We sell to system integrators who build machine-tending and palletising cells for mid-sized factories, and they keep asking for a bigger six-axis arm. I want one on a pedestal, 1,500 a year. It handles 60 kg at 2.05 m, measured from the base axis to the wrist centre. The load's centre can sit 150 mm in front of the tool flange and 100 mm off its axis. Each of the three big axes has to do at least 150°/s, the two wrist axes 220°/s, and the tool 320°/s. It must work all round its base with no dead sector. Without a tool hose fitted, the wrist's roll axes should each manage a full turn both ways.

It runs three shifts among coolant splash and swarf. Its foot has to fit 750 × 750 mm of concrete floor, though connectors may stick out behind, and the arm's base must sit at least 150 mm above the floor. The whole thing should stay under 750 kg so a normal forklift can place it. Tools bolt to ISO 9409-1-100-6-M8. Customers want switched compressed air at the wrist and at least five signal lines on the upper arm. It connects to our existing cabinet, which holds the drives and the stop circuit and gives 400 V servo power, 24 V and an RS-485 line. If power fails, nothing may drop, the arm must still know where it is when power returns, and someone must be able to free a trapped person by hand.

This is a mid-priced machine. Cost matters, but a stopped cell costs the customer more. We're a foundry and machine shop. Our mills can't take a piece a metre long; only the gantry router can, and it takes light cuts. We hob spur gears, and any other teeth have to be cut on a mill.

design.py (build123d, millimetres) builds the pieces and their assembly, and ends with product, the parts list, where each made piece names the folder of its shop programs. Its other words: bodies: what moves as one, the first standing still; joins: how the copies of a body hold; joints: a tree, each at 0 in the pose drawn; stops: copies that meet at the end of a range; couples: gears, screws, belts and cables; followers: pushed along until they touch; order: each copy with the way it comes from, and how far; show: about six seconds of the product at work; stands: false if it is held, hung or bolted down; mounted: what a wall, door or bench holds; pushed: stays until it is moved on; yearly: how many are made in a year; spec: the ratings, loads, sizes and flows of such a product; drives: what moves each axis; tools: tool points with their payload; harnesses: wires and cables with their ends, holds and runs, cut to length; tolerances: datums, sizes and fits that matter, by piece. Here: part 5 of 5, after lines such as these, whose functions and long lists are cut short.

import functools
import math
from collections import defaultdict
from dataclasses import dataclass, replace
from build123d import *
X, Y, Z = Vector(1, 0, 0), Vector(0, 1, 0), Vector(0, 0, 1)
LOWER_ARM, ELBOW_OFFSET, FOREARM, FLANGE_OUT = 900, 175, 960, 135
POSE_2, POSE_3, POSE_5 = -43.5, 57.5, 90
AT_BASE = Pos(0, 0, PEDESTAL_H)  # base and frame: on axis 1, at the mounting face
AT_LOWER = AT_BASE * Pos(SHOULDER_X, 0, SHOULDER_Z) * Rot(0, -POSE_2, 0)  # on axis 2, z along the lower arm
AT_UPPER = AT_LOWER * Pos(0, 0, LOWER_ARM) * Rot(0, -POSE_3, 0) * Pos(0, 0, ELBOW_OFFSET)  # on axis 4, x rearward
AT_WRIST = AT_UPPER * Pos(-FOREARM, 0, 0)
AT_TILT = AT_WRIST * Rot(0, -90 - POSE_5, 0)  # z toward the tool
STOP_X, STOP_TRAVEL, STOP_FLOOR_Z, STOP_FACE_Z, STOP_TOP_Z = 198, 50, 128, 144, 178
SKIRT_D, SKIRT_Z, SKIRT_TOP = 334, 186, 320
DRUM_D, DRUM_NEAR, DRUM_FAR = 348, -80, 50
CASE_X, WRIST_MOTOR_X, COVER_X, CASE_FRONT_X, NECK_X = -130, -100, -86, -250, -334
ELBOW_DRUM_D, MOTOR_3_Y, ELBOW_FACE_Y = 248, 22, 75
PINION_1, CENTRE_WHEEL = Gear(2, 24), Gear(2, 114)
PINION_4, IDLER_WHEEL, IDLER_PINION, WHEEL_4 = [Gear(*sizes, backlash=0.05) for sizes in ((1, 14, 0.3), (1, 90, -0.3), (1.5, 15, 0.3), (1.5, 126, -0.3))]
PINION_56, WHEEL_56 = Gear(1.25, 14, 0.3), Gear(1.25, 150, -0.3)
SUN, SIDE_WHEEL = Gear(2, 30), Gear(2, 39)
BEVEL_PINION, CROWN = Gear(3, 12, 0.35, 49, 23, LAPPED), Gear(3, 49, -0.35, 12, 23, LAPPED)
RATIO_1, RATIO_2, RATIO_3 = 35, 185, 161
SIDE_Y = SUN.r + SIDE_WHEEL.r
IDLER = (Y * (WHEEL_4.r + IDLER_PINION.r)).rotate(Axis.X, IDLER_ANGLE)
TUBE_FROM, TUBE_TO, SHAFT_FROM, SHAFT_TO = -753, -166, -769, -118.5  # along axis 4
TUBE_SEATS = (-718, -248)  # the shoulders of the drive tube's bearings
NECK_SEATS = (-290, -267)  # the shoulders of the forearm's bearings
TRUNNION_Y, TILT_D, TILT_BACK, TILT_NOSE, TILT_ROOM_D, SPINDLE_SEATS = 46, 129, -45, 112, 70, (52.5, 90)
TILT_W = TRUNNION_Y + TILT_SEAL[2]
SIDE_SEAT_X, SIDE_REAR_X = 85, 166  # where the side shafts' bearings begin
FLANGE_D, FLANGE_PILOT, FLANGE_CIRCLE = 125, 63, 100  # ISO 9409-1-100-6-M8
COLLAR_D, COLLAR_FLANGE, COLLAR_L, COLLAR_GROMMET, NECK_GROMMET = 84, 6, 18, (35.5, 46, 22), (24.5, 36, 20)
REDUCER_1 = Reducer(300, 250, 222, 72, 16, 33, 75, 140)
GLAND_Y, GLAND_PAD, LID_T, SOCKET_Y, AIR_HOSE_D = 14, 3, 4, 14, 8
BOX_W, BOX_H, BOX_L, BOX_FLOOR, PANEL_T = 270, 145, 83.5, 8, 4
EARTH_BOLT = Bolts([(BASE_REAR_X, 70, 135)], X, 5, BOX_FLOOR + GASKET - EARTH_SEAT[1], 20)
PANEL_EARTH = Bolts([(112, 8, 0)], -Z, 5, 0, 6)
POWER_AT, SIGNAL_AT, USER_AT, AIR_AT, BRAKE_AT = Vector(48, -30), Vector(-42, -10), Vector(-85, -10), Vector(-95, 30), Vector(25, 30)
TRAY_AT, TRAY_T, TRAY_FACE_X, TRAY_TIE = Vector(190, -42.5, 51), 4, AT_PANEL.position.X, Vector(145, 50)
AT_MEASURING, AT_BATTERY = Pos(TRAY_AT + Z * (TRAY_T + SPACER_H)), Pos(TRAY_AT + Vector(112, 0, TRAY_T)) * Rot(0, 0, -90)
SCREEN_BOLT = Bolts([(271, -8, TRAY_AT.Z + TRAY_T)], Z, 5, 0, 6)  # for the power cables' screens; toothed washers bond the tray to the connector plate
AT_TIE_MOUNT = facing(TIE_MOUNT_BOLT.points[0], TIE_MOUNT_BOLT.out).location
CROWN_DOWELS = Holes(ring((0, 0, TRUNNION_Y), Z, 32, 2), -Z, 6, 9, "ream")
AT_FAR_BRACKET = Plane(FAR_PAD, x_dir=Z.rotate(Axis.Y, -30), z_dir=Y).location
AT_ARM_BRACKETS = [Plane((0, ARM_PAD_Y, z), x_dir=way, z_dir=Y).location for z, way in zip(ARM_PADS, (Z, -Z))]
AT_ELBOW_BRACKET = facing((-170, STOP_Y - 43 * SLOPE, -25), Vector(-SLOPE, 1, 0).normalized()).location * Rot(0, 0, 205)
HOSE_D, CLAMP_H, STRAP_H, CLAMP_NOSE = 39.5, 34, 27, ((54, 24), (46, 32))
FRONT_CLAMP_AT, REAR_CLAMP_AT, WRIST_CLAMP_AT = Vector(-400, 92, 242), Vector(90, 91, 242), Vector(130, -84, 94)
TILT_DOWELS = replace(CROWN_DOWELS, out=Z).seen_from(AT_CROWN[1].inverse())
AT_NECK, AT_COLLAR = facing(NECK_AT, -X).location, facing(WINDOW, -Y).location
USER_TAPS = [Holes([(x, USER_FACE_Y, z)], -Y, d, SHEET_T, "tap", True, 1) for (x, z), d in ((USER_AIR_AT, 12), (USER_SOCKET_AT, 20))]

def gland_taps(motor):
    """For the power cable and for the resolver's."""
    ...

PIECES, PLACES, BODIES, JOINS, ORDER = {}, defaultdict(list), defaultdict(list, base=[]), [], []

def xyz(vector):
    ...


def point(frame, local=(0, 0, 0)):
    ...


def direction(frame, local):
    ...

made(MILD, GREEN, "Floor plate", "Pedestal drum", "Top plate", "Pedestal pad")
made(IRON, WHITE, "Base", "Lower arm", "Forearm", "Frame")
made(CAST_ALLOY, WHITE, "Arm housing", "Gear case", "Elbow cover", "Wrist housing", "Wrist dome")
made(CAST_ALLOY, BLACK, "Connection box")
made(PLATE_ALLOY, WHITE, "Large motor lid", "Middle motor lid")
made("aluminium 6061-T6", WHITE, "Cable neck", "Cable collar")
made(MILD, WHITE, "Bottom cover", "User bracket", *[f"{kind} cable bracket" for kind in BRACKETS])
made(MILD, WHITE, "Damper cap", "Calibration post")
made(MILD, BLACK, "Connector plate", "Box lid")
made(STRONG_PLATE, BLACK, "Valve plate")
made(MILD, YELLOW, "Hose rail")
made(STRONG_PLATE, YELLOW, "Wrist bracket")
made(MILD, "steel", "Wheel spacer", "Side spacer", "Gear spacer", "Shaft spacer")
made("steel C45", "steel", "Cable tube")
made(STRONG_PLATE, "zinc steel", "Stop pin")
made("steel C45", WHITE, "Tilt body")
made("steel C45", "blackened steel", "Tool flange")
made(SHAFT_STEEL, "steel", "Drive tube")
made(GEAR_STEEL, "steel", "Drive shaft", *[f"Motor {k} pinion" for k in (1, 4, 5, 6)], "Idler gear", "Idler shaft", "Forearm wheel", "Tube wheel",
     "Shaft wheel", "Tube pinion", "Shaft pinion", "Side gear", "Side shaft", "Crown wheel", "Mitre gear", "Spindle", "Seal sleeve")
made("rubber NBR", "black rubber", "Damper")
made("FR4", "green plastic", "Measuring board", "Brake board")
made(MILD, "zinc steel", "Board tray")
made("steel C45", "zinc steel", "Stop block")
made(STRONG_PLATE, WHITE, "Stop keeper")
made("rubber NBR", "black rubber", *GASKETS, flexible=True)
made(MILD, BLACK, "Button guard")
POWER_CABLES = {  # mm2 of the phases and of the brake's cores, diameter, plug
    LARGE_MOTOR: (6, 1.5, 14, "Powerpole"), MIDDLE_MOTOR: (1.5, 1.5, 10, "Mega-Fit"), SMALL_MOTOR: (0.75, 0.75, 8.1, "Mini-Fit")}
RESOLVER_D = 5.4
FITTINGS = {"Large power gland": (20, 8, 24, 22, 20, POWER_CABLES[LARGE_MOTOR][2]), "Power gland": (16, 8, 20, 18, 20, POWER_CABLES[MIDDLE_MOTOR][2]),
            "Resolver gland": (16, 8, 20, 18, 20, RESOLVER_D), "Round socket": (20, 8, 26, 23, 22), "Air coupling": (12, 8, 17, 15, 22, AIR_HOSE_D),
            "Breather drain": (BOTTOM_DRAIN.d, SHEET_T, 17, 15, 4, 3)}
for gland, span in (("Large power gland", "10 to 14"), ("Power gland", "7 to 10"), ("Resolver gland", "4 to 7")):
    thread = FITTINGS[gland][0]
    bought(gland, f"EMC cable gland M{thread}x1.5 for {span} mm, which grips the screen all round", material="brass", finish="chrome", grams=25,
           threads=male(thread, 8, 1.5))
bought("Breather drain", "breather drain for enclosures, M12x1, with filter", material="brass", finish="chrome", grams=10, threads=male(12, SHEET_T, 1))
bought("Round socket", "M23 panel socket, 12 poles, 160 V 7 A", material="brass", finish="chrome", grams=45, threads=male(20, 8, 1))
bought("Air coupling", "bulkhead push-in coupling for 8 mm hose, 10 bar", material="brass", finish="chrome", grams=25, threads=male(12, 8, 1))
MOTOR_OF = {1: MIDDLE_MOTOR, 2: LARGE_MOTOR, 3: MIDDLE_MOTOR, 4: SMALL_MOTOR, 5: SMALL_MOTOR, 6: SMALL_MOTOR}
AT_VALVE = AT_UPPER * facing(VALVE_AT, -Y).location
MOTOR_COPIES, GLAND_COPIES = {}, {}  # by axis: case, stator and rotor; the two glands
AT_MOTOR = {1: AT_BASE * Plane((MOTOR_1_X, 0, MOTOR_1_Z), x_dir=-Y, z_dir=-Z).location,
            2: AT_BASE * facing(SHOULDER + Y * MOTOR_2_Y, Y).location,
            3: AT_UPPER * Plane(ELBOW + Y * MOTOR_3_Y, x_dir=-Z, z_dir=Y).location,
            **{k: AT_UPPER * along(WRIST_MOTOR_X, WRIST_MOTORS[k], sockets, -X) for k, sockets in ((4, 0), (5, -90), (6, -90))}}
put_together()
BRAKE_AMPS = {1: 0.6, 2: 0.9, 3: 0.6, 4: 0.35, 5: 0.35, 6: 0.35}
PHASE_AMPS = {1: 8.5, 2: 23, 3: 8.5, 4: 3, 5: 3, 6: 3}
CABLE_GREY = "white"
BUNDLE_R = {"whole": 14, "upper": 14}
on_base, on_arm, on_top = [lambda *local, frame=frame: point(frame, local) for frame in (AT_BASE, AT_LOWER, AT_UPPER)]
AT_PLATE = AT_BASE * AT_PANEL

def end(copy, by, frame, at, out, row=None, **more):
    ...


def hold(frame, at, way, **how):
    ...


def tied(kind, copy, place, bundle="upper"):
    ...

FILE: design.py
def arm_harness():
    contacts = [POWER_AT + Vector(13 * (k // 4) - 39, 8 * (k % 4) - 12, PANEL_T - 14) for k in range(27)]
    ends = {"power": end("Power socket-1", "spring", AT_PLATE, POWER_AT + Z * (PANEL_T - 14), -Z, X, amps=70, mm2=6,
                         pins={str(k): point(AT_PLATE, p) for k, p in enumerate(contacts, 1)}),
            "jackets": {"by": "strip", "body": "frame", **hold(AT_BASE * AT_COLLAR, Z * -20, Z)},
            "screens": {"by": "splice", **hold(AT_BASE, (225, 42, 62), X)},
            "screen lug": end("Toothed washer M5-3", "ring M5", AT_BASE, SCREEN_BOLT.heads[0], Y, Z),
            "release": {"board": "Brake board-1", "ref": "J1"}, "brakes": {"board": "Brake board-1", "ref": "J2"},
            "user in": end("Round socket-3", "solder", AT_PLATE, USER_AT - Z * 4, -Z, X, pitch=2),
            "air in": end("Air coupling-2", "fitting", AT_PLATE, AIR_AT - Z * 4, -Z),
            "user out": end("Round socket-1", "solder", AT_UPPER, Vector(USER_TAPS[1].points[0]) + Y * 8, Y, X, pitch=2),
            "air out": end("Air coupling-1", "fitting", AT_UPPER, Vector(USER_TAPS[0].points[0]) + Y * 8, Y),
            "valve in": end("Valve-1", "fitting", AT_VALVE, (10, -38, 14), -Y), "valve on": end("Valve-1", "fitting", AT_VALVE, (26, -38, 14), -Y),
            "coil": end("Valve-1", "lead", AT_VALVE, (42, -38, 14), -Y)}
    holds = {"base": hold(AT_BASE, TRAY_TIE + Z * (TRAY_AT.Z + TRAY_T + BUNDLE_R["whole"]), X, tie="Board tray-1"),
             "collar": hold(AT_BASE * AT_COLLAR, Z * (COLLAR_L - COLLAR_GROMMET[2] / 2), Z, by="Collar grommet-1"), "fan": hold(AT_BASE, (235, 62, 80), X),
             "shelf": hold(AT_BASE * AT_TIE_MOUNT, (0, 17, 8 + BUNDLE_R["upper"]), Y, tie="Tie mount-1"),
             "shoulder": tied("Short", 1, AT_BASE * AT_FAR_BRACKET), "arm low": tied("Long", 1, AT_LOWER * AT_ARM_BRACKETS[0]),
             "arm high": tied("Long", 2, AT_LOWER * AT_ARM_BRACKETS[1]),
             "elbow": tied("Tall", 1, AT_UPPER * AT_ELBOW_BRACKET), "neck": hold(AT_UPPER * AT_NECK, Z * 46, Z, by="Cable grommet-1"),
             "fork": hold(AT_UPPER, (-295, 130, -75), (0, -1, -0.9)), "motors": hold(AT_UPPER, (-72, -2, -85), Z)}
    # Axis 1 twists the harness where it hangs down the cable tube. So the power cables' jackets end behind the collar, and their cores go down loose,
    # as fine-stranded single wires beside the thin torsion cables, all in a slack sleeve
    drop = [(65, 78, 52), (-15, 105, 40), (-72, 68, 38), (-55, 12, 55), (-8, 0, 120), (0, 0, 310), (3, -18, 395)]
    runs = [{"via": ["base", 760, *[on_base(*p) for p in drop], "jackets"], "cover": "braid"}, ["jackets", 27, "collar"],
            ["collar", 365, on_base(15, -165, 375), on_base(61, -178, 302), on_base(128, -145, 255), "shelf"],
            {"via": ["shelf", 450, on_base(168, 90, 238), on_base(90, 195, 228), on_base(-5, 248, 240), "shoulder"], "cover": "ties"},
            ["shoulder", 700, on_base(-150, 250, 420), on_base(-140, 235, 560), on_arm(0, 226, 270), "arm low"], ["arm low", 140, "arm high"],
            ["arm high", 695, on_arm(10, 226, 700), on_top(-10, 236, -200), on_top(-90, 252, -70), "elbow"],
            {"via": ["elbow", 215, on_top(-280, 225, -2), "fork"], "cover": "ties"},
            {"via": ["fork", 310, on_top(-285, 20, -170), on_top(-245, -52, -204), "neck"], "cover": "ties"},
            {"via": ["neck", 220, on_top(-120, -60, -205), on_top(-82, -35, -180), "motors"], "cover": "ties"},
            ["fork", 290, on_top(-235, 40, -160), "user out"], ["fork", 275, on_top(-245, 50, -150), "air out"],
            *[["fork", 250, on_top(-300, 160, 30), valve] for valve in ("valve in", "valve on", "coil")],
            {"via": ["base", 92, "fan"], "cover": "ties"}, ["fan", 112, "power"], ["fan", 118, on_base(285, 40, 98), "brakes"],
            ["base", 85, "screens"], ["screens", 72, "screen lug"],
            ["power", 105, on_base(295, 75, 100), "release"],
            ["base", 285, on_base(215, 26, 84), on_base(275, -62, 94), "user in"], ["base", 305, on_base(205, 20, 95), on_base(270, -65, 100), "air in"]]
    wires = [[net, f"power.{24 + k}", f"release.{k}", f"0.75 mm2 {colour}", 3.2]
             for k, (net, colour) in enumerate((("GND", "blue"), ("RELEASE", "orange"), ("+24V", "red")), 1)]
    wires.append(["SCREEN", "screens.1", "screen lug.1", "6 mm2 green flex"])
    cables = [{"kind": f"8x0.25 {CABLE_GREY} robot cable", "d": 6.4, "from": "user in", "to": "user out",
               "cores": [[f"USER{k}", str(k), str(k), colour, 1] for k, colour in enumerate(CORE_COLOURS, 1)]},
              {"kind": "2x0.25 cable", "d": 4, "from": "user out", "to": "coil",
               "cores": [[f"USER{k}", str(k), str(k), CORE_COLOURS[k - 1], 0.1] for k in (1, 2)]},
              {"kind": f"{CABLE_GREY} PU hose 8x6", "d": 8, "from": "air in", "to": "valve in"},
              {"kind": f"{CABLE_GREY} PU hose 8x6", "d": 8, "from": "valve on", "to": "air out"}]
    for axis, (case, *_) in sorted(MOTOR_COPIES.items()):
        motor, frame = MOTOR_OF[axis], AT_MOTOR[axis]
        phases, brake, d, housing = POWER_CABLES[motor]
        for k, (name, plug) in enumerate(((f"motor {axis}", f"{housing} 2x4"), (f"resolver {axis}", "JST XH 9"))):
            if axis < 3:
                mouth = Vector(gland_taps(motor)[k].points[0])
                ends[name] = end(case, plug, frame, (-16, mouth.Y, mouth.Z), X, Y, fitted_in_place=True)
                holds[f"{name} gland"] = hold(frame, mouth + X * 6, X, by=GLAND_COPIES[axis][k])
                way = on_base(100 - 25 * k, -160, 495) if axis == 1 else on_base(15, -225, 455 + 15 * k)
                runs.append(["collar", 290 - 10 * k if axis == 1 else 262 + 12 * k, way, f"{name} gland"])
                if k == 0:  # the jacket ends inside the gland
                    ends[f"{name} jacket"] = {"by": "strip", "body": "frame", **hold(frame, mouth - X * 19, X)}
                    runs.append([f"{name} gland", 25, f"{name} jacket", mouth.X - 16, name])
                else:
                    runs.append([f"{name} gland", mouth.X + 21, name])
            else:
                ends[name] = end(case, plug, frame, (motor.side / 2 + 8.5, SOCKET_Y * (1 - 2 * k), 30 - motor.length), Z, Y, keyed="by its length and label")
                runs.append(["neck", 225 + 25 * k, on_top(-120, -55, -212), on_top(-65, -50, -246), name] if axis == 3
                            else ["motors", 135 + 15 * k if axis == 4 else 205, name])
        ends[f"board {axis}"] = {"board": "Measuring board-1", "ref": f"J{axis}", "keyed": "by its length and label"}
        runs.append(["base", 160 + 3 * axis, on_base(168 + 8 * axis, 24, 96), f"board {axis}"])
        lines = [(f"{phase}{axis}", f"power.{4 * axis - 3 + k}", colour, PHASE_AMPS[axis])
                 for k, (phase, colour) in enumerate(zip("UVW", ("brown", "black", "grey")))]
        lines += [("PE", f"power.{4 * axis}", "green-yellow", 0), (f"BRAKE{axis}", f"brakes.{2 * axis - 1}", "red", BRAKE_AMPS[axis]),
                  ("GND", f"brakes.{2 * axis}", "blue", BRAKE_AMPS[axis]), ("SCREEN", "screens.1", "green", 0)]
        rows = list(zip(range(7 * axis - 6, 7 * axis + 1), [phases] * 4 + [brake] * 3, lines))
        for k, (pin, size, (net, to, colour, amps)) in enumerate(rows, 1):
            core = f"{size} mm2 {colour} PTFE flex 600 V"
            wires += [[net, f"jackets.{pin}", to, core, amps]] + [[net, f"motor {axis} jacket.{k}", f"motor {axis}.{k}", core, amps]] * (axis < 3)
        cores = f"7x{phases}" if phases == brake else f"4x{phases}+3x{brake}"  # the last is the screen's drain wire
        cables.append({"kind": f"{cores} screened {CABLE_GREY} robot cable", "d": d, "from": "jackets", "to": f"motor {axis}" + " jacket" * (axis < 3),
                       "cores": [[net, str(pin), str(k), colour + f" {size} mm2" * (size != phases), amps]
                                 for k, (pin, size, (net, _, colour, amps)) in enumerate(rows, 1)]})
        nets = ["EXCITE", "GND", f"SIN{axis}", "MID", f"COS{axis}", "MID", f"PTC{axis}", f"PTC{axis + 1}" if axis < 6 else "GND", "SCREEN"]
        cables.append({"kind": f"9x0.14 screened twisted-pair {CABLE_GREY} robot cable", "d": RESOLVER_D, "from": f"board {axis}", "to": f"resolver {axis}",
                       "cores": [[net, str(k), str(k), colour, 0.05] for k, (net, colour) in enumerate(zip(nets, CORE_COLOURS), 1)]})
    return {"name": "Arm", "after": "@upper arm", "ends": ends, "holds": holds, "runs": runs, "wires": wires, "cables": cables}


def earth_lead(name, side, lug, *way):
    """From a PE terminal of the power socket's frame to a lug under a toothed washer."""
    return {"name": name, "after": "@upper arm",
            "ends": {"frame": end("Power socket-1", "screw", AT_PLATE, POWER_AT + Vector(51 * side, 0, PANEL_T - 14), -Z, X, mm2=6), "lug": lug},
            "runs": [["frame", *way, "lug"]], "wires": [["PE", "frame.1", "lug.1", "6 mm2 green-yellow flex"]]}


def earth_leads():
    return [earth_lead("Base earth", -1, end("Toothed washer M5-1", "ring M5", AT_BASE, EARTH_BOLT.heads[0], -Y, X),
                       270, on_base(305, -12, 100), on_base(298, -55, 122), on_base(288, -30, 148), on_base(279, 15, 138)),
            earth_lead("Plate earth", 1, end("Toothed washer M5-2", "ring M5", AT_PLATE, PANEL_EARTH.heads[0], Y, -Z),
                       150, on_base(305, 103, 100), on_base(315, 110, 145))]


def signal_harness():
    lines = (("+24V", "red", 0.4), ("GND", "blue", 0.4), ("RS485_A", "white", 0.05), ("RS485_B", "green", 0.05))
    return {"name": "Signal", "after": "@measuring unit",
            "ends": {"socket": end("Round socket-2", "solder", AT_PLATE, SIGNAL_AT - Z * 4, -Z, X, pitch=3),
                     "board": {"board": "Measuring board-1", "ref": "J7"}},
            "runs": [{"via": ["socket", 140, on_base(275, -42, 98), "board"], "cover": "twisted"}],
            "wires": [[net, f"socket.{k}", f"board.{k}", f"0.25 mm2 {colour}", amps] for k, (net, colour, amps) in enumerate(lines, 1)]}


def battery_harness():
    return {"name": "Battery", "after": "Backup battery-1",
            "ends": {"battery": end("Backup battery-1", "lead", AT_BASE * AT_BATTERY, (0, -15, 20), -Y, X),
                     "board": {"board": "Measuring board-1", "ref": "J8"}},
            "runs": [["battery", 175, on_base(255, -58, 88), on_base(170, -68, 92), "board"]],
            "wires": [["BATTERY", "battery.1", "board.1", "AWG24 red", 0.15], ["GND", "battery.2", "board.2", "AWG24 black", 0.15]]}


def dress_harness():
    """Two air lines from the valve to the tool, which is not part of the robot. While this hose is fitted, the controller keeps axis 4 within half a turn."""
    rear, wrap = REAR_CLAMP_AT + Z * STRAP_H, "black spiral"
    hose, cable = {"kind": "black PU hose 10x7", "d": 10, "to": "tool"}, {"kind": "12x0.75 black robot cable", "d": 10, "to": "tool"}
    return {"name": "Dress pack",
            "ends": {"valve": end("Valve-1", "fitting", AT_VALVE, (58, 10, 22), X),
                     "spare": {"by": "open", "body": "arm housing", "at": point(AT_UPPER, rear + Vector(75, 2, -20.5)),
                               "out": direction(AT_UPPER, (-1, 0, 0.55))},
                     "tool": {"by": "open", "body": "forearm", "at": point(AT_WRIST, WRIST_CLAMP_AT + Vector(-32, 0, CLAMP_H)), "out": direction(AT_WRIST, X)}},
            "holds": {"mouth": hold(AT_UPPER, rear + Vector(58, 2, -12), (1, 0, -0.45)), "strap": hold(AT_UPPER, rear, X, by="Hose strap-1"),
                      "front": hold(AT_UPPER, FRONT_CLAMP_AT + Z * CLAMP_H, X, by="Hose clamp-1"),
                      "wrist": hold(AT_WRIST, WRIST_CLAMP_AT + Z * CLAMP_H, X, by="Hose end clamp-1")},
            "runs": [["valve", 520, on_top(-100, 110, 192), on_top(140, 112, 180), "mouth"],
                     {"via": ["spare", 19, "mouth", 60, "strap", 492, on_top(-170, 92, 260), "front"], "cover": wrap},
                     {"via": ["front", 1190, on_top(-445, 40, 229), on_top(-468, -30, 126), on_top(-495, -95, 0), on_top(-529, -110, -113),
                              on_top(-574, -120, -201), on_top(-625, -125, -217),
                              on_top(-667, -130, -177), on_top(-680, -135, -98), on_top(-678, -135, -7), on_top(-713, -105, 73), "wrist", 32, "tool"],
                      "cover": wrap}],
            "cables": [{**line, "from": start} for line, start, count in ((hose, "valve", 2), (hose, "spare", 6), (cable, "spare", 2)) for _ in range(count)]}


def floor_harness():
    """The first stretch of the power cable to the cabinet; the user cable and the air hose are left unplugged"""
    return {"name": "Floor cable",
            "ends": {"hood": end("Power socket-1", "heavy-duty", AT_PLATE, POWER_AT + Z * (PANEL_T + 116), Z, drawn="Power hood-1"),
                     "cabinet": {"by": "open", "at": [660, 230, 10], "out": xyz(Vector(-1, -3, 0).normalized())}},
            "runs": [["hood", 420, [570, 65, 190], "cabinet"]],
            "cables": [{"kind": "23x1.5+5x6 screened grey cable", "d": 22, "from": "hood", "to": "cabinet"}]}


def floor_signal_harness():
    """The first stretch of the measuring board's cable to the cabinet."""
    return {"name": "Floor signal cable",
            "ends": {"plug": end("Round socket-2", "M23 12", AT_PLATE, SIGNAL_AT + Z * (PANEL_T + FITTINGS["Round socket"][4]), Z),
                     "cabinet": {"by": "open", "at": [640, 60, 4], "out": xyz(Vector(-1, -1, 0).normalized())}},
            "runs": [["plug", 420, [535, -35, 170], "cabinet"]],
            "cables": [{"kind": "4x0.25 screened twisted-pair grey cable", "d": 7, "from": "plug", "to": "cabinet"}]}


CORE_COLOURS = ("white", "brown", "green", "yellow", "grey", "pink", "blue", "red", "black")  # DIN 47100
HARNESSES = [arm_harness(), *earth_leads(), signal_harness(), battery_harness(), dress_harness(), floor_harness(), floor_signal_harness()]


# ================================================================ motion
def hinge(name, on, moves, frame, axis, at=(0, 0, 0), **more):
    return {"name": name, "type": "hinge", "on": on, "moves": moves, "at": point(frame, at), "axis": direction(frame, axis), **more}


def geared(name, on, frame, axis, at, drive, ratio, between, **more):
    """A member of a gear train: its hinge, and the couple that turns it."""
    JOINTS.append(hinge(name, on, name, frame, axis, at))
    COUPLES.append({"follows": name, "drive": drive, "ratio": ratio, "between": between, **more})


JOINTS = [
    hinge("axis 1", "base", "frame", AT_BASE, Z, (0, 0, SKIRT_Z), range=[-180, 180]),
    hinge("axis 2", "frame", "lower arm", AT_LOWER, -Y, (0, DRUM_FAR, 0), range=[-95 - POSE_2, 155 - POSE_2]),
    hinge("axis 3", "lower arm", "arm housing", AT_LOWER, -Y, (0, ELBOW_FACE_Y, LOWER_ARM), range=[-180 - POSE_3, 75 - POSE_3]),
    hinge("axis 4", "arm housing", "forearm", AT_UPPER, X, (NECK_SEATS[0], 0, 0), range=[-400, 400]),
    hinge("axis 5", "forearm", "tilt", AT_WRIST, -Y, range=[-125 - POSE_5, 120 - POSE_5]),
    hinge("axis 6", "tilt", "flange", AT_TILT, Z, (0, 0, SPINDLE_SEATS[1]), range=[-400, 400]),
    {"name": "stop block", "type": "slide", "on": "base", "moves": "stop block", "at": point(AT_BASE, (STOP_X, 0, STOP_FLOOR_Z)), "axis": xyz(Y),
     "range": [-STOP_TRAVEL, STOP_TRAVEL]}]
COUPLES = []
BEVEL_RATIO, SIDE_RATIO, WHEEL_RATIO = CROWN.teeth / BEVEL_PINION.teeth, -SIDE_WHEEL.teeth / SUN.teeth, -WHEEL_56.teeth / PINION_56.teeth
geared("centre wheel", "frame", AT_BASE, Z, (0, 0, SKIRT_Z + REDUCER_1.back), "axis 1", RATIO_1, ["Reducer 1 input gear-1", "Reducer 1 crank-1"], unit=True)
geared("rotor 1", "frame", AT_MOTOR[1], -Z, (0, 0, 0), "centre wheel", -CENTRE_WHEEL.teeth / PINION_1.teeth, ["Motor 1 pinion-1", "Reducer 1 input gear-1"])
geared("rotor 2", "frame", AT_MOTOR[2], -Z, (0, 0, 0), "axis 2", RATIO_2, ["Reducer 2 input gear-1", "Reducer 2 crank-1"], unit=True)
geared("rotor 3", "arm housing", AT_MOTOR[3], -Z, (0, 0, 0), "axis 3", -RATIO_3, ["Reducer 3 input gear-1", "Reducer 3 crank-1"], unit=True)
geared("idler", "arm housing", AT_UPPER, X, IDLER + X * CASE_X, "axis 4", -WHEEL_4.teeth / IDLER_PINION.teeth, ["Idler shaft-1", "Forearm wheel-1"])
geared("rotor 4", "arm housing", AT_MOTOR[4], -Z, (0, 0, 0), "idler", -IDLER_WHEEL.teeth / PINION_4.teeth, ["Motor 4 pinion-1", "Idler gear-1"])
geared("side shaft 5", "forearm", AT_WRIST, X, (SIDE_SEAT_X, SIDE_Y, 0), "axis 5", BEVEL_RATIO, ["Side shaft-1", "Crown wheel-1"])
geared("drive tube", "forearm", AT_UPPER, X, (TUBE_SEATS[0], 0, 0), "side shaft 5", SIDE_RATIO, ["Tube pinion-1", "Side gear-1"])
geared("crown 6", "tilt", AT_WRIST, -Y, (0, -TILT_W, 0), "axis 6", -1, ["Mitre gear-1", "Spindle-1"])
for on, shares, frame, axis, at, ratio, mesh in (
        ("arm housing", {"motor 5 balls": "axis 4", "rotor 5": "drive tube"}, AT_MOTOR[5], -Z, (0, 0, 0), WHEEL_RATIO, ["Motor 5 pinion-1", "Tube wheel-1"]),
        ("forearm", {"side cage": "axis 5", "side shaft 6": "crown 6"}, AT_WRIST, X, (SIDE_SEAT_X, -SIDE_Y, 0), -BEVEL_RATIO,
         ["Side shaft-2", "Crown wheel-2"]),
        ("forearm", {"shaft cage": "side cage", "drive shaft": "side shaft 6"}, AT_UPPER, X, (TUBE_FROM, 0, 0), SIDE_RATIO,
         ["Shaft pinion-1", "Side gear-2"]),
        ("arm housing", {"motor 6 front balls": "axis 4", "motor 6 rear balls": "shaft cage", "rotor 6": "drive shaft"}, AT_MOTOR[6], -Z, (0, 0, 0),
         WHEEL_RATIO,
         ["Motor 6 pinion-1", "Shaft wheel-1"])):
    for name, drive in shares.items():
        geared(name, on, frame, axis, at, drive, ratio, mesh)
        on = name

RATINGS = {  # N m rated and peak, degrees a second
    1: (1300, 3400, 175),  # 10 N m through 166:1, at 80 per cent
    2: (3550, 9310, 175),  # 24 N m through 185:1, at 80 per cent; the peak is the reducer's
    3: (1225, 3062, 175),  # 10 N m through 161:1; the reducer limits both
    4: (200, 350, 250),  # 4 N m through 54:1; the idler's bearings limit the peak
    5: (200, 350, 250),  # 4 N m through 56.9:1; the cheeks' bearings limit the peak
    6: (105, 155, 360)}  # 4 N m through 56.9:1; the flanks of the mitre gears limit both
DRIVES = [{"joint": f"axis {k}", "by": MOTOR_COPIES[k][1:], "rated": rated, "peak": peak, "speed": speed, "brake": True,
           **({"with": f"axis {k - 1}"} if k > 4 else {})}  # motor 6 turns with axis 4 as well as with axis 5
          for k, (rated, peak, speed) in RATINGS.items()]
SHOW = [
    ((50, 65, -40, 0, -25, 50), 1.1), ((50, 90, -36, 0, -40, 50), 0.6), ((50, 60, -45, 0, -15, 50), 0.6), ((-130, 45, -50, 90, -60, -130), 1.7),
    ((-130, 70, -80, 90, -130, -220), 0.8), ((0, 0, 0, 0, 0, 0), 1.4)]

DOWEL_POSITION = 0.015  # both dowels of a crown wheel lie in round holes, which are reamed in one set-up and held this close to each other
TOLERANCES = {piece: {"features": [{"at": xyz(p - holes.out * holes.depth / 2), "position": DOWEL_POSITION} for p in holes.points]}
              for piece, holes in (("Crown wheel", CROWN_DOWELS), ("Mitre gear", replace(CROWN_DOWELS, out=Z)), ("Tilt body", TILT_DOWELS))}

product = {
    "name": "Six-axis industrial robot, 60 kg, 2.05 m, on a pedestal",
    "yearly": 1500,
    "pieces": PIECES,
    "bodies": dict(BODIES),
    "joins": JOINS,
    "joints": JOINTS,
    "couples": COUPLES,
    "followers": [{"joint": "stop block", "between": ["Stop block-1", "Stop pin-1"], "pushed": True}],
    "stops": [{"joint": "stop block", "at": at, "between": ["Stop block-1", "Base-1"]} for at in (-STOP_TRAVEL, STOP_TRAVEL)],
    "drives": DRIVES,
    "tools": [{"on": "Tool flange-1", "at": point(AT_TILT, Z * FLANGE_OUT), "payload_kg": 60}],
    "harnesses": HARNESSES,
    "tolerances": TOLERANCES,
    "order": ORDER,
    "show": [{"move": {f"axis {k}": angle for k, angle in enumerate(pose, 1)}, "seconds": seconds} for pose, seconds in SHOW],
    "stands": False,
    "mounted": ["Floor plate-1", *[f"Floor anchor-{k}" for k in range(1, 5)]],
    "spec": {"grams": 435000 + 190000,
             "mates": [["Tool flange-1", f"PCD {FLANGE_CIRCLE}"]], "volts": 400},
}
